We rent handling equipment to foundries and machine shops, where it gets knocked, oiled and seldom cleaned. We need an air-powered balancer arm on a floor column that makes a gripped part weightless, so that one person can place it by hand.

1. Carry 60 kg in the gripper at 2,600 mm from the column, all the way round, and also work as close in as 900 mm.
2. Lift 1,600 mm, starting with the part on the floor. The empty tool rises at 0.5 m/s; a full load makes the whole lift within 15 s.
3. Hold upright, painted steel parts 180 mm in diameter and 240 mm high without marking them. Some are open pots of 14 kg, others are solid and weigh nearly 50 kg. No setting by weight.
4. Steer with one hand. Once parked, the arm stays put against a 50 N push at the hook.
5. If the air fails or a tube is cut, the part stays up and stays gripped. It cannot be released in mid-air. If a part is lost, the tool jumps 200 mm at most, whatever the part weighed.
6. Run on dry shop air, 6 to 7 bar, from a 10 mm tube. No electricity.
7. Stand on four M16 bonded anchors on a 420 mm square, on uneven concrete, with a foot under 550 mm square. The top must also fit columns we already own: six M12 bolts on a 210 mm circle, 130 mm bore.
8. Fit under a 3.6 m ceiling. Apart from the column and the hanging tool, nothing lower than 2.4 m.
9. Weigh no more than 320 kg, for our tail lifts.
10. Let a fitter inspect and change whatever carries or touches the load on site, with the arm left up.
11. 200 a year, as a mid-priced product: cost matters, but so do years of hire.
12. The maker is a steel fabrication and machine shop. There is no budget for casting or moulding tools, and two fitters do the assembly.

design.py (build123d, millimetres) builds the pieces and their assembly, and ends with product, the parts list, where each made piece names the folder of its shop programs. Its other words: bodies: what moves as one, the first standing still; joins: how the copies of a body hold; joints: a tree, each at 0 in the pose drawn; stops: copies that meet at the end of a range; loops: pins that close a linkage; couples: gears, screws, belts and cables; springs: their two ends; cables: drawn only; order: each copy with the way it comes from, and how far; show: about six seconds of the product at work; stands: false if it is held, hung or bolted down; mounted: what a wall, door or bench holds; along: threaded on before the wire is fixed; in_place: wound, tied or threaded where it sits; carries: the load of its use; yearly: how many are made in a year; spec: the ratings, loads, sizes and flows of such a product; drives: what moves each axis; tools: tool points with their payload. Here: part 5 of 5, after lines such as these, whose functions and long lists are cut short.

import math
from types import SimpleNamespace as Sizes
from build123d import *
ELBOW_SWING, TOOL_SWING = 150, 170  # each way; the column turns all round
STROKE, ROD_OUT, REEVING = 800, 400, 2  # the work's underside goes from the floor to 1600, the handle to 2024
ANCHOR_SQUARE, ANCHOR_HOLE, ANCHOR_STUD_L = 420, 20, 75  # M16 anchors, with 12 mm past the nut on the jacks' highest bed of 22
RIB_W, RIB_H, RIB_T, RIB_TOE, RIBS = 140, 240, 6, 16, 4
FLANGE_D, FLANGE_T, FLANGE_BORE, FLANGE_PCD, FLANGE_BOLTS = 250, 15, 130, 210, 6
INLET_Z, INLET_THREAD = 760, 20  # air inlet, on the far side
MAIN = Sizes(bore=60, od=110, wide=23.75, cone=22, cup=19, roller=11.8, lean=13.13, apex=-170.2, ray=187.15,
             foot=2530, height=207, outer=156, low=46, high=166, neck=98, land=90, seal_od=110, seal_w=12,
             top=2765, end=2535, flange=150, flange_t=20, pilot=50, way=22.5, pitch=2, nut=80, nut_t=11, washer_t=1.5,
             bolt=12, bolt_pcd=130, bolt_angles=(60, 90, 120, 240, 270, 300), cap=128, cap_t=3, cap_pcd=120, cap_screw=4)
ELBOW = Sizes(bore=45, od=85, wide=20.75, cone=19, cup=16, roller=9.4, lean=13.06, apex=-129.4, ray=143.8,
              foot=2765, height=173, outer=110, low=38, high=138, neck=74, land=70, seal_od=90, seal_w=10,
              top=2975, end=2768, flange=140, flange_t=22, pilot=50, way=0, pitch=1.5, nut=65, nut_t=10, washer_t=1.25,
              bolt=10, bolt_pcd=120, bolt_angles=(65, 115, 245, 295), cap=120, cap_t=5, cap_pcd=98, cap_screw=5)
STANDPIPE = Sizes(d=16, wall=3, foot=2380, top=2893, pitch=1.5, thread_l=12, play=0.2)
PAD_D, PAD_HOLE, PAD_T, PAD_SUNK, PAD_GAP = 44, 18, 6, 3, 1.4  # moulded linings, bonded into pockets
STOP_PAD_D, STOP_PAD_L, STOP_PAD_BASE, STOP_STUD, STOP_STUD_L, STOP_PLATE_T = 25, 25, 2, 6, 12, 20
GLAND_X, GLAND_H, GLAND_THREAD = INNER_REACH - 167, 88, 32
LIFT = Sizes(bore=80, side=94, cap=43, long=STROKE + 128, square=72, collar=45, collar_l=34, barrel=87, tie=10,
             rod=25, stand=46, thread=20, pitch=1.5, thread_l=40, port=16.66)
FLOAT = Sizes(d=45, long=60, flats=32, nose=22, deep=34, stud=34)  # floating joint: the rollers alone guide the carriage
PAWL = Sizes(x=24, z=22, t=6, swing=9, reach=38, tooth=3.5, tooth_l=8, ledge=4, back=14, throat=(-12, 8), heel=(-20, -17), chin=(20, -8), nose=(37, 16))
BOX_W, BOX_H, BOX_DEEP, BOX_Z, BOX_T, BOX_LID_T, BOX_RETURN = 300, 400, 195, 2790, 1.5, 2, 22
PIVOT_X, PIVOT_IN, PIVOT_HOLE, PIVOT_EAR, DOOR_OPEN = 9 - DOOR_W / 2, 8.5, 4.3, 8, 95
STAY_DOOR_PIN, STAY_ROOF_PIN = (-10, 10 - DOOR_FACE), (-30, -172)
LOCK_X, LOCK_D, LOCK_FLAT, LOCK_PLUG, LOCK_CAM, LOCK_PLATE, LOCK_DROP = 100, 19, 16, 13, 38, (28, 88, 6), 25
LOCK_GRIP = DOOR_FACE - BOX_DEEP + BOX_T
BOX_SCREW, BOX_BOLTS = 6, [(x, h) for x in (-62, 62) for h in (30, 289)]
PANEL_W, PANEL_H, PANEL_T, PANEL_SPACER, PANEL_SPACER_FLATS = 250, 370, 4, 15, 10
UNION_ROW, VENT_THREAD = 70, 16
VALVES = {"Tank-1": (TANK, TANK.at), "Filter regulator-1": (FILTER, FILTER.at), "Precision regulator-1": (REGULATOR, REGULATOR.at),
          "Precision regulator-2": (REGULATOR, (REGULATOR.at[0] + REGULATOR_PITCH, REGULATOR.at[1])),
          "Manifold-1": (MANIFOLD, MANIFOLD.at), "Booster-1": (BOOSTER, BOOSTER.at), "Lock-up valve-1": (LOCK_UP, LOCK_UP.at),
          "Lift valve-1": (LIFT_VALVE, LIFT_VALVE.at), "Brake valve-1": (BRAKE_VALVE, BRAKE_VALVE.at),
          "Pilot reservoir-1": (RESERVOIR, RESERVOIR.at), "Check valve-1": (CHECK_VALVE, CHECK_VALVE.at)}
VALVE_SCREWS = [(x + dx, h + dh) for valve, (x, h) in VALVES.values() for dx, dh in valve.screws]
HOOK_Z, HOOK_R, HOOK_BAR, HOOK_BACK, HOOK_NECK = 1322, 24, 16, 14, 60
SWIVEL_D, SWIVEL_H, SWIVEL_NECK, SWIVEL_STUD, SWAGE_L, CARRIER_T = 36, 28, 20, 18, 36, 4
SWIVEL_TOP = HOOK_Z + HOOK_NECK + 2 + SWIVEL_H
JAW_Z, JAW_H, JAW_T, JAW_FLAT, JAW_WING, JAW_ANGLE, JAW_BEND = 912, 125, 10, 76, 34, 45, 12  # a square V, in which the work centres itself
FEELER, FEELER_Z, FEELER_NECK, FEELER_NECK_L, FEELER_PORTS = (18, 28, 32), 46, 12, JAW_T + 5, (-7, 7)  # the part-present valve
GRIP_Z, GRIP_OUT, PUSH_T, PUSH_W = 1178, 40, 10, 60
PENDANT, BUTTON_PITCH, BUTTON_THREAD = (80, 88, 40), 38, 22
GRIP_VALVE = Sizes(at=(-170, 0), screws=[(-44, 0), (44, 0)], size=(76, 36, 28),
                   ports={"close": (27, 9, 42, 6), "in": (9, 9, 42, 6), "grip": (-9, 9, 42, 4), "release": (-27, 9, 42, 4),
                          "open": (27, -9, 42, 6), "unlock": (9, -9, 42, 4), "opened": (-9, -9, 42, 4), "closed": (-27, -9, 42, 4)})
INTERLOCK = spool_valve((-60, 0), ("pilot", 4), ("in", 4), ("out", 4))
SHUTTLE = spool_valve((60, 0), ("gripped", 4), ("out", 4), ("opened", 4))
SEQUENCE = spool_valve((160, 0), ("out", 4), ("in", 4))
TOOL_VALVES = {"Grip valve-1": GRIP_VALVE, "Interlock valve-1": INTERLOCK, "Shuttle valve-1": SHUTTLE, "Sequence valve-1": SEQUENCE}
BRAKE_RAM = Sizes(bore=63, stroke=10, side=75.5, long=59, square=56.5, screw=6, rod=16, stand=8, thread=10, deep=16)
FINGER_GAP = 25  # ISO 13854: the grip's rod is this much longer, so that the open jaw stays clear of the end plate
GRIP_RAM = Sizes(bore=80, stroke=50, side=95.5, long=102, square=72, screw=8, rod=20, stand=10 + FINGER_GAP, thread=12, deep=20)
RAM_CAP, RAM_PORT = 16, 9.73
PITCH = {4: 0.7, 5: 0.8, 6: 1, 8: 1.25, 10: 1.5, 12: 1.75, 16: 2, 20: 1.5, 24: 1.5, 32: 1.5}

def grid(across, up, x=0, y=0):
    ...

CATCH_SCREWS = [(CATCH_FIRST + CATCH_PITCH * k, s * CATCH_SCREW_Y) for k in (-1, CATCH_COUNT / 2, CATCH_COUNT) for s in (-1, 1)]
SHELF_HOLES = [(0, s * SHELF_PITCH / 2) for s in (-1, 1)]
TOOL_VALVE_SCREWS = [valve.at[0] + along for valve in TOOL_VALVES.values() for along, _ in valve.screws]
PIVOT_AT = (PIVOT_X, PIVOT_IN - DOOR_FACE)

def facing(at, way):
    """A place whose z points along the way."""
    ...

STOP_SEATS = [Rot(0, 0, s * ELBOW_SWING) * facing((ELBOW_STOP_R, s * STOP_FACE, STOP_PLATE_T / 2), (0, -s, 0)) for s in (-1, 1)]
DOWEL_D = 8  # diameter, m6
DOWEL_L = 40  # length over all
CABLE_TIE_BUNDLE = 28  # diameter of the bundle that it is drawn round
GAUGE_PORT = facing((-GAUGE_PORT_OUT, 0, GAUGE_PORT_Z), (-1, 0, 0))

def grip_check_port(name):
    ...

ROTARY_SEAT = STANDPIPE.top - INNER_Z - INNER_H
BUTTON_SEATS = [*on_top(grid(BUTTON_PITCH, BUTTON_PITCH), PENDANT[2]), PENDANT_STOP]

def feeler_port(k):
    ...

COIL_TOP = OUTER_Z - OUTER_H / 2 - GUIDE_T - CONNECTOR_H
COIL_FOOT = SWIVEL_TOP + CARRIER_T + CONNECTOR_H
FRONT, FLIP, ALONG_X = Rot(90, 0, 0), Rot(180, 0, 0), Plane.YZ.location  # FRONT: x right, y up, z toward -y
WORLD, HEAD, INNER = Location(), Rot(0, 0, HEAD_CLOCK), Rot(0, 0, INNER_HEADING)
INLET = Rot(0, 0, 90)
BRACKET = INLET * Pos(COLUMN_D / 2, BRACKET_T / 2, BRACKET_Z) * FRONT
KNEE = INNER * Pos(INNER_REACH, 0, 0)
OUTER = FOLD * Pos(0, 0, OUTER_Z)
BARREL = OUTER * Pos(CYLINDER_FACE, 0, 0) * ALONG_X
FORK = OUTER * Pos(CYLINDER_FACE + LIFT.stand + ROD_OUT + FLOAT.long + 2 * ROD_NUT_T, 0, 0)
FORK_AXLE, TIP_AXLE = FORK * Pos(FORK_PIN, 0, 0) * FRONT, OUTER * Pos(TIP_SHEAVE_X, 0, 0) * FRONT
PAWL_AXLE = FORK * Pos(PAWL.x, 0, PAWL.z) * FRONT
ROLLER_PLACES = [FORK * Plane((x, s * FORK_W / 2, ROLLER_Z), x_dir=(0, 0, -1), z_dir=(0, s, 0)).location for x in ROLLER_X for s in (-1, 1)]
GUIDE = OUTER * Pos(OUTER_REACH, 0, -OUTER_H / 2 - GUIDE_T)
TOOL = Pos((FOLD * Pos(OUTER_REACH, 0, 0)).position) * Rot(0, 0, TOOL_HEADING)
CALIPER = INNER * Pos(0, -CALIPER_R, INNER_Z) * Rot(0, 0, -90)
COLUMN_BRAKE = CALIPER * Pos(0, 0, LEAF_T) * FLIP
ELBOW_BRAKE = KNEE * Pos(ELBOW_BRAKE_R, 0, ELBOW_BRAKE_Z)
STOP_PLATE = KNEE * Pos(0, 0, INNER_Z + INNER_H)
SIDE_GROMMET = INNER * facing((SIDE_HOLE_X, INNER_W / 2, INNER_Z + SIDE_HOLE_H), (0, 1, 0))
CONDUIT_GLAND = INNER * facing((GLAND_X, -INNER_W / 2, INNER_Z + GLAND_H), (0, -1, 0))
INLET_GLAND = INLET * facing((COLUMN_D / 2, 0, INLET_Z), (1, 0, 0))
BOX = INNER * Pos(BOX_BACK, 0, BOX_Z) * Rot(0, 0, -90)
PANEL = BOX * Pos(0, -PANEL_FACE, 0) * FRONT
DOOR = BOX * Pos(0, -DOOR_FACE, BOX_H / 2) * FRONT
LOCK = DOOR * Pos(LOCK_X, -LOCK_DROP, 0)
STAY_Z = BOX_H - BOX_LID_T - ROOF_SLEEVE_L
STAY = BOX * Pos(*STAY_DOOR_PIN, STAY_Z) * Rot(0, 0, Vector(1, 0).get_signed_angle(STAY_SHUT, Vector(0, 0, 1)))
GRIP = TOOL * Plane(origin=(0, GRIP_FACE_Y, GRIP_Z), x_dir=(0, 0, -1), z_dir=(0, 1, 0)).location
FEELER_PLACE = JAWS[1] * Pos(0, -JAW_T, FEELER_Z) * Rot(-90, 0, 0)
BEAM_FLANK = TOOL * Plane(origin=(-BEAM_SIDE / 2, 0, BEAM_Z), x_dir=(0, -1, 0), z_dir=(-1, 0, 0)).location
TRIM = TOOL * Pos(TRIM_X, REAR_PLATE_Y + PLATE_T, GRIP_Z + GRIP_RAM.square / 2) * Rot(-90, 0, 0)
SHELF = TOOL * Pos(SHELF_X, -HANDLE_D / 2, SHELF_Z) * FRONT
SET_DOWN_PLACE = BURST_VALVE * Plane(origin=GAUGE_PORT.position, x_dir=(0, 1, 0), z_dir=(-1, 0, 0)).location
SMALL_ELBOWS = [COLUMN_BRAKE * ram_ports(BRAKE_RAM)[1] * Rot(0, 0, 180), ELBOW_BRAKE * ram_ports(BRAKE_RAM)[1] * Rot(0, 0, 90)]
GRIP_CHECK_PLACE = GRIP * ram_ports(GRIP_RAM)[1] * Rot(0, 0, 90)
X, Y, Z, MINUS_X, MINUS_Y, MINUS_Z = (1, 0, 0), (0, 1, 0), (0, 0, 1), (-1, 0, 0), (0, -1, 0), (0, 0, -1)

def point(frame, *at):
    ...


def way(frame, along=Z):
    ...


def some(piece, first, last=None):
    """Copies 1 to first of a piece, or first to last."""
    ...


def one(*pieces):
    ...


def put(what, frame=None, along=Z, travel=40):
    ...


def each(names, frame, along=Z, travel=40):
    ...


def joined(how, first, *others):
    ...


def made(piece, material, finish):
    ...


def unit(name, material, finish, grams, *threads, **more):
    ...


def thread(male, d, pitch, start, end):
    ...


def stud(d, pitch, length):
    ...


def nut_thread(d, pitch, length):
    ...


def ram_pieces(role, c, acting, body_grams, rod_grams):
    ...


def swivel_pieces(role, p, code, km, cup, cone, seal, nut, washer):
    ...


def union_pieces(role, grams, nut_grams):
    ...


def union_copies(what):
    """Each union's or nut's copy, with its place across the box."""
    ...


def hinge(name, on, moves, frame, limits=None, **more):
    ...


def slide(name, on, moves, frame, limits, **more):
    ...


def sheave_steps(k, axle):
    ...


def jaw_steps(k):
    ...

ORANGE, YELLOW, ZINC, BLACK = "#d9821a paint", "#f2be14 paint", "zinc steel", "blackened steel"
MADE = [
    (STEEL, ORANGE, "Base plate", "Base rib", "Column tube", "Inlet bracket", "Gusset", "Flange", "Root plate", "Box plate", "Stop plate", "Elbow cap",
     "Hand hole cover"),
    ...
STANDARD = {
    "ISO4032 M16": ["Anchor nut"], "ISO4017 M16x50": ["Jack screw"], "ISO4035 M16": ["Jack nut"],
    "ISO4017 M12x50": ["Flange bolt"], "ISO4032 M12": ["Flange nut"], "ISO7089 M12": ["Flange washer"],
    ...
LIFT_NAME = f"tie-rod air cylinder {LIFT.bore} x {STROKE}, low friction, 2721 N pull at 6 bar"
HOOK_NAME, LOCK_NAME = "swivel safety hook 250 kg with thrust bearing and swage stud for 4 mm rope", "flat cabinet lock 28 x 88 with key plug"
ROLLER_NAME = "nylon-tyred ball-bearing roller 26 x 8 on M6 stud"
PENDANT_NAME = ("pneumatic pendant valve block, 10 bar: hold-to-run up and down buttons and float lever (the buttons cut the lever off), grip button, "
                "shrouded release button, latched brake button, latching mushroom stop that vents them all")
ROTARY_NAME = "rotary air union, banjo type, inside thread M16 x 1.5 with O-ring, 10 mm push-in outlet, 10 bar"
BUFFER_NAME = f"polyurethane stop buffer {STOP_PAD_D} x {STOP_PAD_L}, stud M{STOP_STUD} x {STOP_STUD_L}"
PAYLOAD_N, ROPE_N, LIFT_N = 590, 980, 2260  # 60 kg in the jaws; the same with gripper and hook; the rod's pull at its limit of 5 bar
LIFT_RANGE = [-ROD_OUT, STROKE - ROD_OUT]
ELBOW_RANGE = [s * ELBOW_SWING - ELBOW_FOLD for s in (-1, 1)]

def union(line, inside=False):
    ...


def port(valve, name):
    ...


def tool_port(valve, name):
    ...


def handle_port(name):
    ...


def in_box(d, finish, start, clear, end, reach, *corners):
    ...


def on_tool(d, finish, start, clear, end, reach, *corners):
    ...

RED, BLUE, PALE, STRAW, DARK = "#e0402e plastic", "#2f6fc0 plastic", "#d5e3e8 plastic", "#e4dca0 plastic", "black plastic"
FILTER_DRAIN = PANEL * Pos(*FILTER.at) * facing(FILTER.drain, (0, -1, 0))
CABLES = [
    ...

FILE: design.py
    on_tool(4, PALE, tool_port(GRIP_VALVE, "unlock"), 19, GRIP_CHECK_PLACE * grip_check_port("unlock"), 18, (-86, -332, 1253)),
    on_tool(4, BLUE, handle_port("release"), 3, tool_port(INTERLOCK, "in"), 13, (-92, -58, 1179)),
    on_tool(4, RED, handle_port("set down"), 2, tool_port(INTERLOCK, "pilot"), 20, (-79, -33, 1186)),
    on_tool(4, BLUE, tool_port(INTERLOCK, "out"), 19, tool_port(GRIP_VALVE, "release"), 19),
    on_tool(4, RED, tool_port(GRIP_VALVE, "closed"), 25, tool_port(SEQUENCE, "in"), 19, (-72, -95, 1204)),
    on_tool(4, BLUE, tool_port(SEQUENCE, "out"), 34, FEELER_PLACE * feeler_port(0), 19, (-97, 171, 1102)),
    on_tool(4, BLUE, FEELER_PLACE * feeler_port(1), 27, tool_port(SHUTTLE, "gripped"), 37, (-98, 112, 1107), (-95, 85, 1193)),
    on_tool(4, PALE, tool_port(GRIP_VALVE, "opened"), 20, tool_port(SHUTTLE, "opened"), 19),
    on_tool(4, BLUE, tool_port(SHUTTLE, "out"), 28, handle_port("ready"), 4, (-78, 31, 1208)),
    # in the box
    in_box(10, RED, union("supply", True), 71, port("Filter regulator-1", "in"), 37),
    in_box(10, RED, port("Filter regulator-1", "out"), 45, port("Manifold-1", "in"), 45),
    in_box(10, RED, port("Manifold-1", "booster"), 20, port("Booster-1", "in"), 58),
    in_box(10, RED, port("Booster-1", "out"), 33, port("Lock-up valve-1", "in"), 36),
    in_box(10, RED, port("Lock-up valve-1", "out"), 54, union("lift", True), 13),
    in_box(8, PALE, port("Manifold-1", "tool"), 91, union("tool", True), 13),
    in_box(6, BLUE, port("Manifold-1", "low"), 30, port("Precision regulator-1", "in"), 24),
    in_box(6, BLUE, port("Manifold-1", "high"), 22, port("Precision regulator-2", "in"), 25),
    in_box(6, BLUE, port("Lift valve-1", "exhaust"), 22, port("Precision regulator-1", "out"), 25, (49, 193, 76)),
    in_box(6, BLUE, port("Precision regulator-2", "out"), 25, port("Check valve-1", "in"), 60),
    in_box(6, BLUE, port("Check valve-1", "out"), 23, port("Lift valve-1", "in"), 58),
    in_box(6, BLUE, port("Lift valve-1", "out"), 26, port("Lock-up valve-1", "hoist"), 29),
    in_box(6, BLUE, port("Lock-up valve-1", "sample"), 29, port("Pilot reservoir-1", "in"), 36, (4, 129, 70)),
    in_box(6, BLUE, port("Pilot reservoir-1", "out"), 21, port("Booster-1", "pilot"), 27),
    in_box(6, STRAW, port("Manifold-1", "tank"), 56, port("Tank-1", "in"), 34),
    in_box(6, STRAW, port("Tank-1", "out"), 35, port("Brake valve-1", "in"), 29),
    in_box(6, STRAW, port("Brake valve-1", "elbow"), 29, union("elbow brake", True), 9),
    in_box(6, RED, port("Brake valve-1", "column"), 28, union("column brake", True), 10),
    in_box(4, BLUE, union("up", True), 2, port("Lift valve-1", "up"), 21),
    in_box(4, PALE, union("down", True), 2, port("Lift valve-1", "down"), 24),
    in_box(4, BLUE, union("brake signal", True), 5, port("Brake valve-1", "pilot"), 29),
    in_box(4, PALE, union("float", True), 16, port("Lock-up valve-1", "float"), 23),
    in_box(4, PALE, FILTER_DRAIN, 5, union("drain", True), 4, (-48, 112, 54)),
]
product = {
    "name": "Pneumatic rope balancer with folding jib",
    "yearly": 200,
    "pieces": {
        **{name: entry for material, finish, *names in MADE for piece in names for name, entry in made(piece, material, finish).items()},
        **{piece: {"bought": name} for name, pieces in STANDARD.items() for piece in pieces},
        **swivel_pieces("Main", MAIN, 30212, 12, 290, 590, 83, 160, 25),
        **swivel_pieces("Elbow", ELBOW, 30209, 9, 158, 322, 55, 110, 15),
        **ram_pieces("Column brake", BRAKE_RAM, "spring return", 700, 90),
        **ram_pieces("Elbow brake", BRAKE_RAM, "spring return", 700, 90),
        **ram_pieces("Grip", GRIP_RAM, f"double acting, rod {FINGER_GAP} longer", 1500, 290),
        **union_pieces("Large", 35, 4.3), **union_pieces("Medium", 27, 3.8), **union_pieces("Small", 20, 3.3), **union_pieces("Signal", 14, 2.7),
        "Rotary union rotor": unit(ROTARY_NAME, "brass", "nickel", 210,
                                   thread(False, STANDPIPE.d, STANDPIPE.pitch, (0, 0, ROTARY_SEAT - STANDPIPE.thread_l), (0, 0, ROTARY_SEAT))),
        "Rotary union body": unit(ROTARY_NAME, "aluminium", "anodised aluminium", 125),
        "Standpipe fitting": unit("straight push-in fitting, inside thread M16 x 1.5 with O-ring, 10 mm tube, 10 bar", "brass", "nickel", 50,
                                  thread(False, STANDPIPE.d, STANDPIPE.pitch, (0, 0, STANDPIPE.thread_l), (0, 0, 0))),
        "Pawl pin": unit(f"hardened dowel pin {DOWEL_D} m6 x {DOWEL_L}, steel, ISO 8734", "hardened steel, 60 HRC", "ground steel", 15.78),
        "Brake pad": unit(f"moulded friction lining, round pad {PAD_D} x {PAD_HOLE} x {PAD_T}, friction 0.45", "phenolic friction material", "#3a3530 plastic", 15),
        "Stop pad": unit(BUFFER_NAME, "polyurethane rubber", "black rubber", 13),
        "Stop pad base": unit(BUFFER_NAME, "zinc steel", ZINC, 10, stud(STOP_STUD, PITCH[STOP_STUD], STOP_STUD_L)),
        "Floating joint": unit("floating joint M20 x 1.5 for an 80 mm cylinder, 2 mm off centre, 5 degrees", "steel", BLACK, 600,
                               nut_thread(LIFT.thread, LIFT.pitch, FLOAT.deep), thread(True, LIFT.thread, LIFT.pitch, (0, 0, FLOAT.long), (0, 0, FLOAT.long + FLOAT.stud))),
        "Lift cylinder": unit(LIFT_NAME, "aluminium", "aluminium", 6400,
                              *(thread(False, 10, PITCH[10], (x, y, 0), (x, y, -16)) for x, y in grid(LIFT.square, LIFT.square)),
                              *(thread(False, LIFT.port, 1.337, (0, LIFT.side / 2, z), (0, LIFT.side / 2 - 10, z)) for z in (-LIFT.cap / 2, LIFT.cap / 2 - LIFT.long))),
        "Piston rod": unit(LIFT_NAME, "chromed steel C45", "chrome", 3840, thread(True, LIFT.thread, LIFT.pitch, (0, 0, LIFT.stand), (0, 0, LIFT.stand + LIFT.thread_l))),
        "Burst valve": unit("hose-burst valve G3/8, shuts at 550 Nl/min, with push-in elbow, 10 mm tube, and G1/8 gauge port, 10 bar", "brass", "nickel", 70,
                            stud(LIFT.port, 1.337, 6.5), thread(False, RAM_PORT, 0.907, point(GAUGE_PORT), point(GAUGE_PORT, 0, 0, -8))),
        "Set-down valve": unit("screw-in pressure threshold valve G1/8, 3/2, passes its supply after 1 s below 1.8 bar, 4 mm push-in ports, 10 bar",
                               "aluminium", "aluminium", 60, stud(RAM_PORT, 0.907, 6.5)),
        "Cylinder silencer": unit("excess-flow valve G3/8 with sintered silencer, shuts at 150 l/min", "brass", "brass", 35, stud(LIFT.port, 1.337, 7)),
        "Push-in elbow": unit("push-in elbow G1/8, 6 mm tube, 10 bar", "brass", "nickel", 12, stud(RAM_PORT, 0.907, 6.5)),
        "Anchor stud": unit("bonded floor anchor M16 x 200, 125 deep", "zinc steel", ZINC, 118, thread(True, 16, PITCH[16], (0, 0, 0), (0, 0, ANCHOR_STUD_L))),
        "Anchor washer": unit("heavy washer DIN 7349 M16, 40 x 6", "zinc steel", ZINC, 48),
        "Guide rod shim": unit("shim rings 35 x 45, steel, DIN 988, a pack of 2 mm in steps of 0.1", "steel", "ground steel", 9.8),
        "Guide rod washer": unit("extra large washer ISO7094 M12, 44 x 4", "zinc steel", ZINC, 43),
        **{piece: unit("large washer ISO7093 M4, 12 x 1", "zinc steel", ZINC, 0.8) for piece in ("Rope guide washer", "Stay washer")},
        "Support ring": unit("support ring 15 x 21 x 2, steel, DIN 988", "steel", "ground steel", 2.6),
        "Plate spacer": unit("hexagon standoff M6 x 15, female-female, 10 across flats, brass", "brass", "brass", 8.23, nut_thread(BOX_SCREW, 1, PANEL_SPACER / 2),
                             thread(False, BOX_SCREW, 1, (0, 0, PANEL_SPACER), (0, 0, PANEL_SPACER / 2))),
        "Door sleeve": unit("steel distance tube 4.3 x 7 x 3", "zinc steel", ZINC, 0.6),
        "Roof sleeve": unit("steel distance tube 4.3 x 7 x 5", "zinc steel", ZINC, 0.9),
        "Jaw sleeve": unit("steel distance tube 10.5 x 20 x 25", "zinc steel", ZINC, 45),
        "Circlip": unit("shaft circlip DIN 471 15 x 1, groove 14.3 x 1.1", "spring steel", "blackened spring steel", 0.7),
        "Bush": unit("wrapped composite bush 35 x 39 x 30", "mild steel strip with sintered bronze and PTFE lining", "tin-plated steel", 52.31),
        "Grease nipple": unit("grease nipple M6, DIN 71412 A, straight", "zinc steel", ZINC, 3.1, stud(6, 1, 5.5)),
        "Grommet": unit("rubber grommet for a 44 mm hole, 36 bore, 5 mm wall", "rubber", "black rubber", 9),
        "Inlet gland": unit("cable gland M20 x 1.5", "nylon", "black plastic", 10, stud(INLET_THREAD, 1.5, 10)),
        "Conduit gland": unit("conduit gland M32 x 1.5", "nylon", "black plastic", 22, stud(GLAND_THREAD, 1.5, 10)),
        "Hose clip": unit("P-clip 16 mm, nylon, M4", "nylon", "black plastic", 2),
        "Conduit clip": unit("P-clip 24 mm, nylon, M5", "nylon", "black plastic", 3),
        "Cable tie": unit(f"black nylon tie 4.8 wide, 220 N, closed round a {CABLE_TIE_BUNDLE} mm bundle", "pa66", "black plastic", 1.45),
        "Inlet connector": unit("multi-tube air connector, six single tubes to six cores, with a 4 mm branch off the middle one, 10 bar", "pbt", "black plastic", 70),
        "Connector": unit("multi-tube air connector, six ways, 10 bar", "pbt", "black plastic", 70),
        "Coiled hose": unit("polyurethane spiral hose, six cores, 16 mm, 2.5 m working length", "polyurethane rubber", "#3f8fd6 plastic", 600, flexible=True),
        "Roller stud": unit(ROLLER_NAME, "steel", ZINC, 10, stud(6, 1, 9)),
        "Roller": unit(ROLLER_NAME, "nylon", "white plastic", 9),
        "Rope end stop": unit("swageless screw-on end stop for 4 mm wire rope, 9 kN", "stainless steel", "stainless steel", 18),
        "Shut-off valve": unit("lockable 3/2 shut-off valve, 10 mm push-in ports, 10 bar", "aluminium", "#c0281e paint", 180),
        "Tank": unit("air reservoir 0.5 litre with inlet check valve and drain cock, 10 bar", "aluminium", "#2a62a8 paint", 480),
        "Filter regulator": unit("filter regulator G1/4, 5 micron, with backflow, piped drain, gauge and bracket, 10 bar", "aluminium", "light grey paint", 380),
        "Precision regulator": unit("precision relieving regulator 0.1 to 8 bar, 500 Nl/min each way, with gauge and bracket", "aluminium", "light grey paint", 200),
        "Manifold": unit("push-in distributor block, six ports, 10 bar", "aluminium", "anodised aluminium", 190),
        "Booster": unit("volume booster G1/4, 1 to 1, relieving, with inlet check valve, 10 bar", "aluminium", "dark grey paint", 390),
        "Lock-up valve": unit("air-piloted 3/2 poppet valve G1/4, spring return, twin common port, 2 s on-delay, drops out under 4.5 bar of pilot, 10 bar",
                              "aluminium", "dark grey paint", 330),
        "Lift valve": unit("air-piloted 3/3 poppet valve G1/8, closed centre, soft start, inlet and exhaust throttles, manual lowering override, 10 bar",
                           "aluminium", "aluminium", 200),
        "Brake valve": unit("air-piloted 3/2 valve G1/8, normally open, twin outlet, 10 bar", "aluminium", "aluminium", 120),
        "Check valve": unit("non-return valve G1/8, 6 mm push-in ports, 10 bar", "aluminium", "aluminium", 60),
        "Grip check valve": unit("pilot-operated check valve with meter-out speed control G1/8, screw-in, set to 15 l/min, 10 bar", "aluminium", "aluminium", 60,
                                 stud(RAM_PORT, 0.907, 6.5)),
        "Grip speed control": unit("meter-out speed control elbow G1/8, 6 mm tube, set to 14 l/min, 10 bar", "brass", "nickel", 20, stud(RAM_PORT, 0.907, 6.5)),
        "Grip valve": unit("double-piloted 5/2 valve G1/8, detented, with branched outlets, 10 bar", "aluminium", "aluminium", 190),
        "Sequence valve": unit("pressure sequence valve 3/2, normally closed, opens 1.5 s after 4.5 bar, 10 bar", "aluminium", "aluminium", 70),
        "Interlock valve": unit("air-piloted 3/2 valve, normally closed, 4 mm push-in ports, 10 bar", "aluminium", "aluminium", 90),
        "Shuttle valve": unit("shuttle valve, 4 mm push-in ports, 10 bar", "aluminium", "aluminium", 80),
        "Part-present valve": unit("plunger-operated 3/2 valve, panel mount M12 x 1, 4 mm push-in ports, 10 bar", "aluminium", "dark grey paint", 60,
                                   thread(True, FEELER_NECK, 1, (0, 0, 0), (0, 0, FEELER_NECK_L))),
        "Part-present nut": unit("hex lock nut M12x1", "brass", "nickel", 2.7, nut_thread(FEELER_NECK, 1, 4)),
        "Pilot reservoir": unit("pilot air reservoir 50 ml, 10 bar", "aluminium", "aluminium", 90),
        "Box vent": unit("exhaust silencer, plastic, M16 x 1.5", "polyethylene", "black plastic", 6, stud(VENT_THREAD, 1.5, 7)),
        "Box vent nut": unit("hex lock nut M16x1.5", "brass", "nickel", 4, nut_thread(VENT_THREAD, 1.5, 4)),
        "Door bumper": unit("self-adhesive rubber bumper 12 x 21", "rubber", "black rubber", 2.4),
        "Lock body": unit(LOCK_NAME, "zinc die-cast", "chrome", 80, stud(LOCK_D, 1, LOCK_GRIP - 0.1)),
        "Lock plug": unit(LOCK_NAME, "zinc die-cast", "dark grey paint", 25, thread(False, 5, PITCH[5], (0, 0, -LOCK_GRIP - 1.9), (0, 0, 7.1 - LOCK_GRIP))),
        "Lock nut": unit("hex lock nut M19x1", "zinc steel", ZINC, 4, nut_thread(LOCK_D, 1, 4)),
        "Lock cam": unit("flat lock cam 38 mm, 8 mm square", "zinc steel", ZINC, 9),
        "Swivel": unit(HOOK_NAME, "forged steel", ZINC, 75),
        "Hook": unit(HOOK_NAME, "forged steel", "#c0281e paint", 440,
                     thread(True, SWIVEL_NECK, PITCH[SWIVEL_NECK], (0, 0, SWIVEL_TOP - HOOK_Z), (0, 0, SWIVEL_TOP - HOOK_Z + SWIVEL_STUD))),
        "Hook latch": unit(HOOK_NAME, "spring steel", ZINC, 2, flexible=True),
        "Grip": unit("rubber handle grip 25 x 110", "rubber", "black rubber", 75),
        "Handle valve": unit(PENDANT_NAME, "aluminium", "dark grey paint", 670, *(thread(False, 5, PITCH[5], (x, y, 0), (x, y, 10)) for x, y in SHELF_HOLES),
                             *(thread(False, BUTTON_THREAD, 1, point(seat), point(seat, 0, 0, -4)) for seat in BUTTON_SEATS)),
        "Button": unit(PENDANT_NAME, "pom", "#e6d25a plastic", 9, stud(BUTTON_THREAD, 1, 4)),
        "Stop button": unit(PENDANT_NAME, "pom", "#c0281e plastic", 12, stud(BUTTON_THREAD, 1, 4)),
        "Workpiece": unit("steel pot 180 x 240", "steel", "#2b2a26 paint", 13600, prop=True),
    },
    "bodies": {
        "frame": one("Base plate"),
        "inner arm": [*one("Main spindle", "Main tab washer", "Main nut", "Rotary union body", "Inner arm", "Root plate", "Box plate", "Stop plate", "Conduit gland",
                           "Conduit clip", "Conduit clip screw", "Cable tie", "Caliper body", "Caliper leaf", "Caliper jaw", "Column brake cylinder",
                           "Elbow housing", "Elbow seal", "Elbow cap", "Brake block", "Brake guide", "Elbow brake cylinder", "Box shell", "Box floor", "Box roof",
                           "Valve plate", "Box vent", "Box vent nut"),
                      *some("Main cone", 2), *some("Root screw", 6), *some("Stop pad", 2), *some("Stop pad base", 2), *some("Grommet", 3), *some("Leaf screw", 2),
                      *some("Caliper jaw screw", 2), *some("Column brake screw", 4), "Brake pad-2", *some("Push-in elbow", 2), *some("Elbow cup", 2),
                      *some("Elbow cap screw", 4), *some("Elbow brake screw", 4), *some("Plate spacer", 4), *some("Box screw", 4), *some("Valve plate screw", 4), *VALVES,
                      *some("Valve screw", len(VALVE_SCREWS)), *union_copies("union"), *union_copies("union nut"),
                      *some("Pivot washer", 4), *some("Pivot screw", 2), *some("Door nut", 2), *one("Stay screw", "Roof sleeve"), "Stay washer-2", "Door nut-4"],
        "column plunger": one("Column brake rod", "Column plunger", "Column plunger screw", "Brake pad"),
        "elbow plunger": [*one("Elbow brake rod", "Elbow plunger", "Elbow plunger screw"), "Brake pad-3"],
        "door": [*one("Door", "Lock body", "Lock nut", "Door sleeve", "Stay washer"), "Pivot screw-3", "Door nut-3", *some("Door bumper", 2)],
        "stay": one("Door stay"),
        "lock": one("Lock plug", "Lock cam", "Lock cam screw"),
        "outer arm": [*one("Elbow spindle", "Elbow disc", "Elbow tab washer", "Elbow nut", "Outer arm", "Saddle", "Elbow stop lug", "Arm flange", "Cylinder plate",
                           "Lift cylinder", "Burst valve", "Cylinder silencer", "Tip pin", "Rope anchor", "Rope end stop", "Rope guide", "Tip cover", "Coiled hose"),
                      *one("Set-down valve", "Catch cover", "Elbow hood", "Elbow hood rim"), *some("Catch cover screw", len(CATCH_SCREWS)),
                      *some("Elbow cone", 2), *some("Elbow disc screw", 4), *some("Saddle screw", 4), *some("Cylinder screw", 4),
                      *some("Arm flange screw", 4), *some("Sheave inner ring", 3, 4), "Support ring-2", "Circlip-2", *some("Tip spacer", 2), *some("Rope anchor screw", 2),
                      *some("Rope guide washer", 4), *some("Rope guide screw", 4), *some("Tip cover screw", 4), *some("Hose clip", 3), *some("Hose clip screw", 3),
                      *one("Inlet connector", "Connector"), *some("Connector screw", 2), *some("Long connector screw", 2)],
        "carriage": [*one("Piston rod", "Floating joint", "Carriage", "Carriage pin", "Circlip", "Support ring"), *some("Support ring", 3, 4), *some("Roller stud", 4),
                     *some("Rod nut", 2), *some("Sheave inner ring", 2), "Pawl pin-1"],
        "pawl": one("Pawl"),
        **{f"roller {k}": [f"Roller-{k}"] for k in range(1, 5)},
        "moving sheave": ["Sheave-1", *some("Sheave outer ring", 2)],
        "tip sheave": ["Sheave-2", *some("Sheave outer ring", 3, 4)],
        "swivel": one("Swivel"),
        "gripper": [*one("Hook", "Hook latch", "Lifting eye", "Beam", "Handle tube", "Grip", "Valve shelf", "Handle valve", "Grip cylinder", "Workpiece"),
                    *one("Coil carrier", "Swivel nut", "Stop button", "Grip check valve"), *TOOL_VALVES, *some("Tool valve screw", len(TOOL_VALVE_SCREWS)), "Connector-2",
                    *some("Connector screw", 3, 4), *some("Pad plate", 3, 4), *some("Pad screw", 5, 8),
                    *some("End plate", 2), *some("Button", 4), *some("Handle valve screw", 2), *some("Guide rod", 2), *some("Guide rod washer", 4),
                    *some("Guide rod shim", 2), *some("Guide rod screw", 4), "Jaw block-2", *some("Bush", 5, 8), *some("Rear block screw", 2), *some("Grip cylinder screw", 4),
                    "Grip speed control-1", "Jaw head-2", *some("Jaw head screw", 5, 8), *some("Jaw rib", 3, 4), "Jaw bridge-2", "Jaw-2", "Jaw bolt-2", "Jaw nut-2",
                    *some("Jaw pad", 3, 4), "Jaw sleeve-2", *one("Part-present valve", "Part-present nut", "Trim weight"), *some("Trim weight screw", 2)],
        "jaw": [*one("Grip rod", "Grip rod screw", "Push plate", "Jaw block", "Jaw head", "Jaw bridge", "Jaw", "Jaw sleeve", "Jaw bolt", "Jaw nut"), *some("Push plate screw", 2),
                *some("Bush", 4), *some("Jaw head screw", 4), *some("Jaw rib", 2), *some("Pad plate", 2), *some("Jaw pad", 2), *some("Pad screw", 4)],
    },
    "joins": [
        # MAG fillet welds; TIG on the box
        *joined("weld", "Column tube-1", *one("Base plate", "Flange", "Inlet bracket"), *some("Base rib", RIBS), *some("Gusset", FLANGE_BOLTS)),
        *joined("weld", "Base plate-1", *some("Base rib", RIBS)), *joined("weld", "Flange-1", *some("Gusset", FLANGE_BOLTS)),
        *joined("weld", "Head housing-1", "Flange-2"), *joined("weld", "Head cap-1", "Standpipe-1"),
        *joined("weld", "Inner arm-1", *one("Root plate", "Box plate", "Elbow housing", "Stop plate")), *joined("weld", "Elbow housing-1", "Brake block-1"),
        *joined("weld", "Outer arm-1", *one("Saddle", "Arm flange")), *joined("weld", "Saddle-1", *one("Elbow stop lug", "Elbow hood")),
        *joined("weld", "Elbow hood-1", "Elbow hood rim-1"),
        *joined("weld", "Box shell-1", *one("Box floor", "Box roof")),
        *joined("weld", "Beam-1", *some("End plate", 2), *one("Lifting eye", "Handle tube")), *joined("weld", "Handle tube-1", "Valve shelf-1"),
        *[[f"Jaw rib-{k}", f"{piece}-{(k + 1) // 2}", "weld"] for k in range(1, 5) for piece in ("Jaw head", "Jaw bridge")],
        *joined("press", "Head housing-1", *some("Main cup", 2), "Main seal-1"), *joined("press", "Main spindle-1", *some("Main cone", 2)),
        *joined("press", "Elbow housing-1", *some("Elbow cup", 2), "Elbow seal-1"), *joined("press", "Elbow spindle-1", *some("Elbow cone", 2)),
        *joined("press", "Grommet-3", "Rotary union body-1"), *joined("press", "Brake block-1", "Brake guide-1"),
        *joined("press", "Sheave-1", *some("Sheave outer ring", 2)), *joined("press", "Sheave-2", *some("Sheave outer ring", 3, 4)),
        *joined("press", "Jaw block-1", *some("Bush", 4)), *joined("press", "Jaw block-2", *some("Bush", 5, 8)), *joined("press", "Handle tube-1", "Grip-1"),
        *joined("press", "Carriage-1", *one("Carriage pin", "Pawl pin")), *joined("press", "Outer arm-1", "Tip pin-1"),
        *joined("snap", "Inner arm-1", *some("Grommet", 3)),
        *joined("snap", "Carriage pin-1", "Circlip-1"), *joined("snap", "Tip pin-1", "Circlip-2"),
        *joined("glue", "Column plunger-1", "Brake pad-1"), *joined("glue", "Caliper jaw-1", "Brake pad-2"), *joined("glue", "Elbow plunger-1", "Brake pad-3"),
        *[[f"Pad plate-{k}", f"Jaw pad-{k}", "glue"] for k in range(1, 5)], *joined("glue", "Door-1", *some("Door bumper", 2)),
        *joined("linked", "Hook-1", "Lifting eye-1"),
    ],
    "joints": [
        hinge("column", "frame", "inner arm", Pos(0, 0, MAIN.foot + MAIN.high), holds_by="hand"),
        hinge("elbow", "inner arm", "outer arm", KNEE * Pos(0, 0, ELBOW.foot + ELBOW.high), ELBOW_RANGE, holds_by="hand"),
        slide("lift", "outer arm", "carriage", BARREL, LIFT_RANGE),
        hinge("pawl", "carriage", "pawl", PAWL_AXLE * FLIP, [0, PAWL.swing], holds_by="load"),
        {"name": "rope", "type": "cord", "on": "outer arm", "moves": "swivel", "at": point(GUIDE), "axis": MINUS_Z, "range": [REEVING * v for v in LIFT_RANGE]},
        # The swivel has no stop: the coiled hose winds up and ends its turn
        hinge("tool swivel", "swivel", "gripper", TOOL * Pos(0, 0, SWIVEL_TOP - SWIVEL_H / 2), [-TOOL_SWING, TOOL_SWING], holds_by="hand"),
        slide("grip", "gripper", "jaw", GRIP, [-GRIP_OUT, GRIP_RAM.stroke - GRIP_OUT]),
        slide("column brake", "inner arm", "column plunger", COLUMN_BRAKE, [0, PAD_GAP]),
        slide("elbow brake", "inner arm", "elbow plunger", ELBOW_BRAKE, [0, PAD_GAP]),
        hinge("moving sheave", "carriage", "moving sheave", FORK_AXLE),
        hinge("tip sheave", "outer arm", "tip sheave", TIP_AXLE),
        *[hinge(f"roller {k + 1}", "carriage", f"roller {k + 1}", facing(place.position, way(FORK_AXLE))) for k, place in enumerate(ROLLER_PLACES)],
        hinge("door", "inner arm", "door", BOX * Pos(*PIVOT_AT, BOX_H / 2) * FLIP, [0, DOOR_OPEN], holds_by="hand", after={"lock": 90}),
        hinge("stay", "door", "stay", STAY),
        hinge("lock", "door", "lock", LOCK, [0, 90], holds_by=one("Lock body", "Lock plug")),
    ],

    "loops": [{"between": ["stay", "inner arm"], "type": "slot", "at": point(BOX, *STAY_ROOF_PIN, STAY_Z), "axis": Z, "along": way(STAY, X)}],
    "stops": [
        *[{"joint": "elbow", "at": end, "between": ["Elbow stop lug-1", pad]} for end, pad in zip(ELBOW_RANGE, some("Stop pad", 2))],
        *[{"joint": "lift", "at": end, "between": ["Piston rod-1", "Lift cylinder-1"]} for end in LIFT_RANGE],
        {"joint": "pawl", "at": 0, "between": ["Pawl-1", "Carriage-1"]}, {"joint": "pawl", "at": PAWL.swing, "between": ["Pawl-1", "Outer arm-1"]},
        {"joint": "grip", "at": -GRIP_OUT, "between": ["Grip rod-1", "Grip cylinder-1"]},
        {"joint": "column brake", "at": 0, "between": ["Column brake rod-1", "Column brake cylinder-1"]},
        {"joint": "column brake", "at": PAD_GAP, "between": ["Brake pad-1", "Main disc-1"]},
        {"joint": "elbow brake", "at": 0, "between": ["Elbow brake rod-1", "Elbow brake cylinder-1"]},
        {"joint": "elbow brake", "at": PAD_GAP, "between": ["Brake pad-3", "Elbow disc-1"]},
        {"joint": "door", "at": 0, "between": ["Door bumper-1", "Box shell-1"]},
        {"joint": "door", "at": DOOR_OPEN, "between": ["Door stay-1", "Roof sleeve-1"]},
    ],
    "couples": [{"follows": "rope", "drive": "lift", "ratio": REEVING, "cable": True}],
    # Rated at 5 bar, which is also the lift's limit; the others peak at the 6 bar that the filter regulator is set to
    "drives": [
        {"joint": "lift", "by": ["Lift cylinder-1", "Piston rod-1"], "rated": LIFT_N, "peak": LIFT_N, "speed": 250, "brake": False},
        {"joint": "grip", "by": ["Grip cylinder-1", "Grip rod-1"], "rated": 2510, "peak": 3010, "speed": 50, "brake": False},
        # With a friction of 0.45 the column holds 250 N m on two linings, the elbow 78 N m on one: 95 and 70 N at the hook
        *[{"joint": f"{axis.lower()} brake", "by": one(f"{axis} brake cylinder", f"{axis} brake rod"), "rated": 1490, "peak": 1800, "speed": 50, "brake": False}
          for axis in ("Column", "Elbow")],
    ],
    "tools": [{"on": "Jaw-2", "at": point(TOOL, 0, 0, JAW_Z), "payload_kg": 60}],
    "carries": [{"on": ["Hook-1"], "newtons": ROPE_N}],
    "springs": [{"copy": "Coiled hose-1", "from": ["gripper", point(TOOL, 0, 0, COIL_FOOT)], "to": ["outer arm", point(TOOL, 0, 0, COIL_TOP)]}],
    "cables": CABLES,
    # Screws without a lock nut or tab washer are set with threadlocker
    "order": [
        put("Base plate-1"), put("Column tube-1", WORLD), put(some("Base rib", RIBS), WORLD), put("Inlet bracket-1", INLET, X), put("Flange-1", WORLD),
        *each(some("Gusset", FLANGE_BOLTS), WORLD, MINUS_Z),
        put(some("Jack nut", 4), WORLD), put(some("Jack screw", 4), WORLD, Z, 60),
        put(some("Anchor stud", 4), WORLD, Z, 60), put(some("Anchor washer", 4), WORLD, Z, 70), put(some("Anchor nut", 4), WORLD, Z, 70),
        put("Inlet gland-1", INLET_GLAND), put("Shut-off valve-1", BRACKET), put(some("Shut-off screw", 2), BRACKET),
        {"group": "head cap", "steps": [put("Standpipe-1"), put("Head cap-1", WORLD, MINUS_Z, 160), put("Standpipe fitting-1", WORLD, MINUS_Z)]},
        # Each spindle gets its seal, and then its upper cone, warmed to 90 C; a split ring under the flange pushes the seal home as the spindle goes in.
        # The lower cone is pressed on by its inner ring while the spindle stands on its flange, so no press force goes through the rollers.
        {"group": "main spindle", "steps": [put("Main spindle-1"), *each(one("Main seal", "Main cone"), WORLD, MINUS_Z, 220)]},
        {"group": "head", "steps": [
            put("Head housing-1"), put("Flange-2", WORLD, MINUS_Z), put("Grease nipple-1", HEAD, X),
            put("Main cup-2", WORLD, MINUS_Z, 60), put("Main cup-1", WORLD, Z, 60),
            put("Main disc-1", WORLD), *each(some("Collar screw", 4), WORLD, MINUS_Z), put("@main spindle", WORLD, Z, 240), put("Main cone-2", WORLD, MINUS_Z, 60),
            put("Main tab washer-1", WORLD, MINUS_Z), put("Main nut-1", WORLD, MINUS_Z),
            put("@head cap", WORLD, MINUS_Z, 380), put(some("Head cap screw", 4), WORLD, MINUS_Z)]},
        put("@head", WORLD, Z, 200), *each(some("Flange washer", 7, 12), WORLD), *each(some("Flange bolt", 6), WORLD, Z, 70),
        *each(some("Flange washer", 6), WORLD, MINUS_Z), *each(some("Flange nut", 6), WORLD, MINUS_Z),
        put(some("Hand hole cover", 2), INLET, X), put(some("Hand hole screw", 4), INLET, X),
        {"group": "elbow spindle", "steps": [put("Elbow spindle-1"), put("Elbow disc-1", WORLD, MINUS_Z, 200), put(some("Elbow disc screw", 4), WORLD, MINUS_Z),
                                             *each(one("Elbow seal", "Elbow cone"), WORLD, MINUS_Z, 200)]},
        {"group": "inner arm", "steps": [
            put("Inner arm-1"), put("Root plate-1", WORLD, MINUS_Z), put("Box plate-1", INNER, MINUS_X), put("Elbow housing-1", INNER, X, 80),
            put("Brake block-1", INNER, X), put("Stop plate-1", WORLD), *(put([f"Stop pad base-{k}", f"Stop pad-{k}"], STOP_PLATE * STOP_SEATS[k - 1]) for k in (1, 2)),
            put(some("Box screw", 4), INNER, X), put("Conduit clip-1", WORLD, MINUS_Z), put("Conduit clip screw-1", WORLD, MINUS_Z),
            put(["Grommet-1", "Grommet-3"], WORLD), put("Grommet-2", SIDE_GROMMET), put("Conduit gland-1", CONDUIT_GLAND),
            put("Brake guide-1", WORLD), put(one("Elbow brake cylinder", "Elbow brake rod"), WORLD, MINUS_Z), put(some("Elbow brake screw", 4), WORLD, MINUS_Z, 90),
            put("Elbow plunger-1", WORLD, Z, 80), put("Elbow plunger screw-1", WORLD, Z, 90), put("Brake pad-3", WORLD), put("Push-in elbow-2", SMALL_ELBOWS[1]),
            put("Elbow cup-2", WORLD, MINUS_Z, 60), put("Elbow cup-1", WORLD, Z, 60),
            put("@elbow spindle", WORLD, Z, 200), put("Elbow cone-2", WORLD, MINUS_Z, 60),
            put("Elbow tab washer-1", WORLD, MINUS_Z), put("Elbow nut-1", WORLD, MINUS_Z), put("Elbow cap-1", WORLD, MINUS_Z), put(some("Elbow cap screw", 4), WORLD, MINUS_Z)]},
        put("@inner arm", WORLD, Z, 140), put(some("Root screw", 6), WORLD, Z, 170), put(one("Rotary union rotor", "Rotary union body"), WORLD),
        {"group": "caliper jaw", "steps": [put("Caliper jaw-1"), put("Brake pad-2", WORLD)]},
        {"group": "caliper", "steps": [
            put(one("Column brake cylinder", "Column brake rod")), put("Caliper leaf-1", COLUMN_BRAKE), put("Column plunger-1", COLUMN_BRAKE),
            put("Column plunger screw-1", COLUMN_BRAKE, Z, 60), put("Brake pad-1", COLUMN_BRAKE), put("Caliper body-1", COLUMN_BRAKE, Z, 60),
            put(some("Column brake screw", 4), WORLD, Z, 90), put("@caliper jaw", WORLD, MINUS_Z), put(some("Caliper jaw screw", 2), WORLD, MINUS_Z),
            put("Push-in elbow-1", SMALL_ELBOWS[0])]},
        put("@caliper", CALIPER, X, 120), put(some("Leaf screw", 2), WORLD),
        sheave_steps(1, FORK_AXLE), sheave_steps(2, TIP_AXLE),
        {"group": "lift unit", "steps": [
            put(one("Lift cylinder", "Piston rod")), put("Burst valve-1", WORLD), put("Cylinder silencer-1", WORLD), put("Cylinder plate-1", BARREL, Z, 720),
            put(some("Cylinder screw", 4), BARREL), put("Rod nut-1", BARREL, Z, 60), put("Floating joint-1", BARREL), put("Rod nut-2", BARREL, Z, 60), put("Carriage-1", BARREL),
            put(["Roller stud-1", "Roller-1", "Roller stud-3", "Roller-3"], FORK, MINUS_Y), put(["Roller stud-2", "Roller-2", "Roller stud-4", "Roller-4"], FORK, Y),
            put("@sheave 1", FORK, X, 100), put(some("Support ring", 3, 4), FORK, X, 70), put("Carriage pin-1", FORK_AXLE, Z, 60), put("Circlip-1", FORK_AXLE, MINUS_Z, 15),
            put("Pawl-1", WORLD), put("Pawl pin-1", PAWL_AXLE, Z, 60), put("Set-down valve-1", SET_DOWN_PLACE)]},
        {"group": "outer arm", "steps": [
            put("Outer arm-1"), put("Arm flange-1", OUTER, MINUS_X), put("Saddle-1", WORLD, MINUS_Z), put("Elbow stop lug-1", WORLD, MINUS_Z),
            *each(one("Elbow hood", "Elbow hood rim"), WORLD, MINUS_Z),
            put("@lift unit", OUTER, MINUS_X, 840), put(some("Arm flange screw", 4), OUTER, X, 30),
            put("Rope anchor-1", OUTER, X, 150), put(some("Rope anchor screw", 2), WORLD, MINUS_Z),
            put("@sheave 2", OUTER, X, 110), put(some("Tip spacer", 2), OUTER, X, 80), put("Tip pin-1", TIP_AXLE, Z, 100), put("Circlip-2", TIP_AXLE, MINUS_Z, 15),
            put("Rope guide-1", WORLD, MINUS_Z), put(some("Rope guide washer", 4), WORLD, MINUS_Z), put(some("Rope guide screw", 4), WORLD, MINUS_Z),
            # The rope's plain end goes up through the guide and, by the windows, round the moving sheave and through the anchor; there it gets its end stop
            put("Rope end stop-1", WORLD, Z, 110), put("Tip cover-1", WORLD, Z, 110), put(some("Tip cover screw", 4), WORLD),
            put("Catch cover-1", WORLD), put(some("Catch cover screw", len(CATCH_SCREWS)), WORLD),
            put([*some("Hose clip", 2), "Connector-1"], WORLD, MINUS_Z), put([*some("Hose clip screw", 2), *some("Long connector screw", 2)], WORLD, MINUS_Z)]},
        put("@outer arm", WORLD, Z, 90), put(some("Saddle screw", 4), WORLD, Z, 150), put(["Inlet connector-1", "Hose clip-3"], OUTER, Y),
        put([*some("Connector screw", 2), "Hose clip screw-3"], OUTER, Y),
        {"group": "box", "steps": [put("Box shell-1"), put("Box floor-1", WORLD, MINUS_Z), put("Box roof-1", WORLD)]},
        {"group": "valve plate", "steps": [put("Valve plate-1"), put(list(VALVES), PANEL), put(some("Valve screw", len(VALVE_SCREWS)), PANEL, Z, 120)]},
        # The box hangs on its four screws, which stand in the box plate as studs; the spacers are its nuts, and carry the valve plate
        put("@box", PANEL), put(some("Plate spacer", 4), PANEL, Z, 220), put("@valve plate", PANEL, Z, 220), put(some("Valve plate screw", 4), PANEL, Z, 220),
        put([*union_copies("union"), "Box vent-1"], WORLD, MINUS_Z, 25),
        *[{"put": [nut], "path": [[0, 0, 22], way(PANEL, (0, 0, 60)), way(PANEL, (-x / 4, 0, 100))]} for nut, x in union_copies("union nut").items()],
        {"put": ["Cable tie-1"], "in_place": "tied"},
        put("Box vent nut-1", WORLD, Z, 25),
        {"group": "door", "steps": [
            put("Door-1"), put(one("Lock body", "Lock plug"), DOOR), put("Lock nut-1", DOOR, MINUS_Z), put("Lock cam-1", DOOR, MINUS_Z), put("Lock cam screw-1", DOOR, MINUS_Z),
            put(some("Door bumper", 2), DOOR, MINUS_Z), put("Pivot screw-3", WORLD, Z, 20),
            *each(one("Door sleeve", "Door stay", "Stay washer"), WORLD, MINUS_Z, 20), put("Door nut-3", WORLD, MINUS_Z, 20),
            put("Roof sleeve-1", WORLD, Z, 20), *each(["Stay washer-2", "Door nut-4", "Pivot washer-4", "Door nut-2"], WORLD, MINUS_Z, 20),
            *each(["Pivot washer-3", "Door nut-1"], WORLD, Z, 20)]},
        {"put": ["@door"], "path": [way(DOOR, (-12, 0, 0)), way(DOOR, (0, 0, 25)), way(DOOR, (30, 0, 0)), way(DOOR, (0, 0, 200))]},
        put(some("Pivot washer", 2), DOOR), put("Pivot screw-1", WORLD, MINUS_Z, 20), put(["Pivot screw-2", "Stay screw-1"], WORLD, Z, 20),
        *jaw_steps(1), *jaw_steps(2),
        {"group": "gripper", "steps": [
            put("Beam-1"), put("End plate-1", TOOL, MINUS_Y), put("End plate-2", TOOL, Y), put("Lifting eye-1", WORLD), put("Handle tube-1", TOOL, X),
            put("Valve shelf-1", SHELF), put("@jaw 2", WORLD, MINUS_Z, 80), put(some("Rear block screw", 2), TOOL, Y), put("@jaw 1", WORLD, MINUS_Z, 120),
            put(some("Guide rod", 2), TOOL, MINUS_Y, 600),
            put(some("Guide rod washer", 2), TOOL, MINUS_Y), put(some("Guide rod screw", 2), TOOL, MINUS_Y),
            put(some("Guide rod shim", 2), TOOL, Y), put(some("Guide rod washer", 3, 4), TOOL, Y), put(some("Guide rod screw", 3, 4), TOOL, Y),
            put(one("Grip cylinder", "Grip rod"), TOOL, MINUS_Y, 70), put(some("Grip cylinder screw", 4), TOOL, MINUS_Y, 130), put("Grip rod screw-1", TOOL, Y, 540),
            put(["Grip speed control-1", "Grip check valve-1", *TOOL_VALVES], BEAM_FLANK), put(some("Tool valve screw", len(TOOL_VALVE_SCREWS)), BEAM_FLANK),
            put(["Handle valve-1", *some("Button", 4), "Stop button-1"], SHELF), put(some("Handle valve screw", 2), SHELF, MINUS_Z),
            put("Grip-1", TOOL, X, 120), put("Trim weight-1", TRIM), put(some("Trim weight screw", 2), TRIM, Z, 80)]},
        {"group": "hook", "steps": [
            put(one("Swivel", "Hook", "Hook latch")), put("Coil carrier-1", WORLD, Z, 70), put("Swivel nut-1", WORLD, Z, 70), put("Connector-2", WORLD),
            put(some("Connector screw", 3, 4), WORLD)]},
        put("@hook", WORLD, MINUS_Z), {"put": ["Coiled hose-1"], "in_place": "wound"},
        {"put": ["@gripper"], "path": [[0, 0, 27], way(TOOL, (-60, 0, 0))]},
        put("Workpiece-1", WORLD, MINUS_Z, 240),
    ],
    "show": [
        {"move": {"grip": -GRIP_OUT, "elbow brake": PAD_GAP, "column brake": PAD_GAP}, "seconds": 0.5},
        {"move": {"grip": 0, "elbow brake": 0, "column brake": 0}, "seconds": 0.5},
        {"move": {"lift": -300}, "seconds": 1.2},
        {"move": {"column": -70, "elbow": 55, "tool swivel": 90}, "seconds": 2},
        {"move": {"lift": 320}, "seconds": 1.6},
        {"move": {"column": 0, "elbow": 0, "tool swivel": 0, "lift": 0}, "seconds": 2},
    ],
    "stands": False,
    "mounted": ["Base plate-1", *some("Anchor stud", 4)],
    "spec": {"grams": 246000, "mates": [["Base plate-1", f"holes {ANCHOR_SQUARE}"], ["Flange-1", f"PCD {FLANGE_PCD}"]],
             "work": [{"drive": "lift", "by": "fluid", "out": "rope", "travel": REEVING * STROKE, "newtons": ROPE_N, "rated": LIFT_N}],
             "loads": [{"on": "Rope anchor-1", "newtons": ROPE_N, "way": way(OUTER, MINUS_X)}, {"on": "Tip pin-1", "newtons": ROPE_N, "way": MINUS_Z},
                       *({"on": jaw, "newtons": PAYLOAD_N / 2, "way": MINUS_Z} for jaw in some("Jaw", 2))]},
}
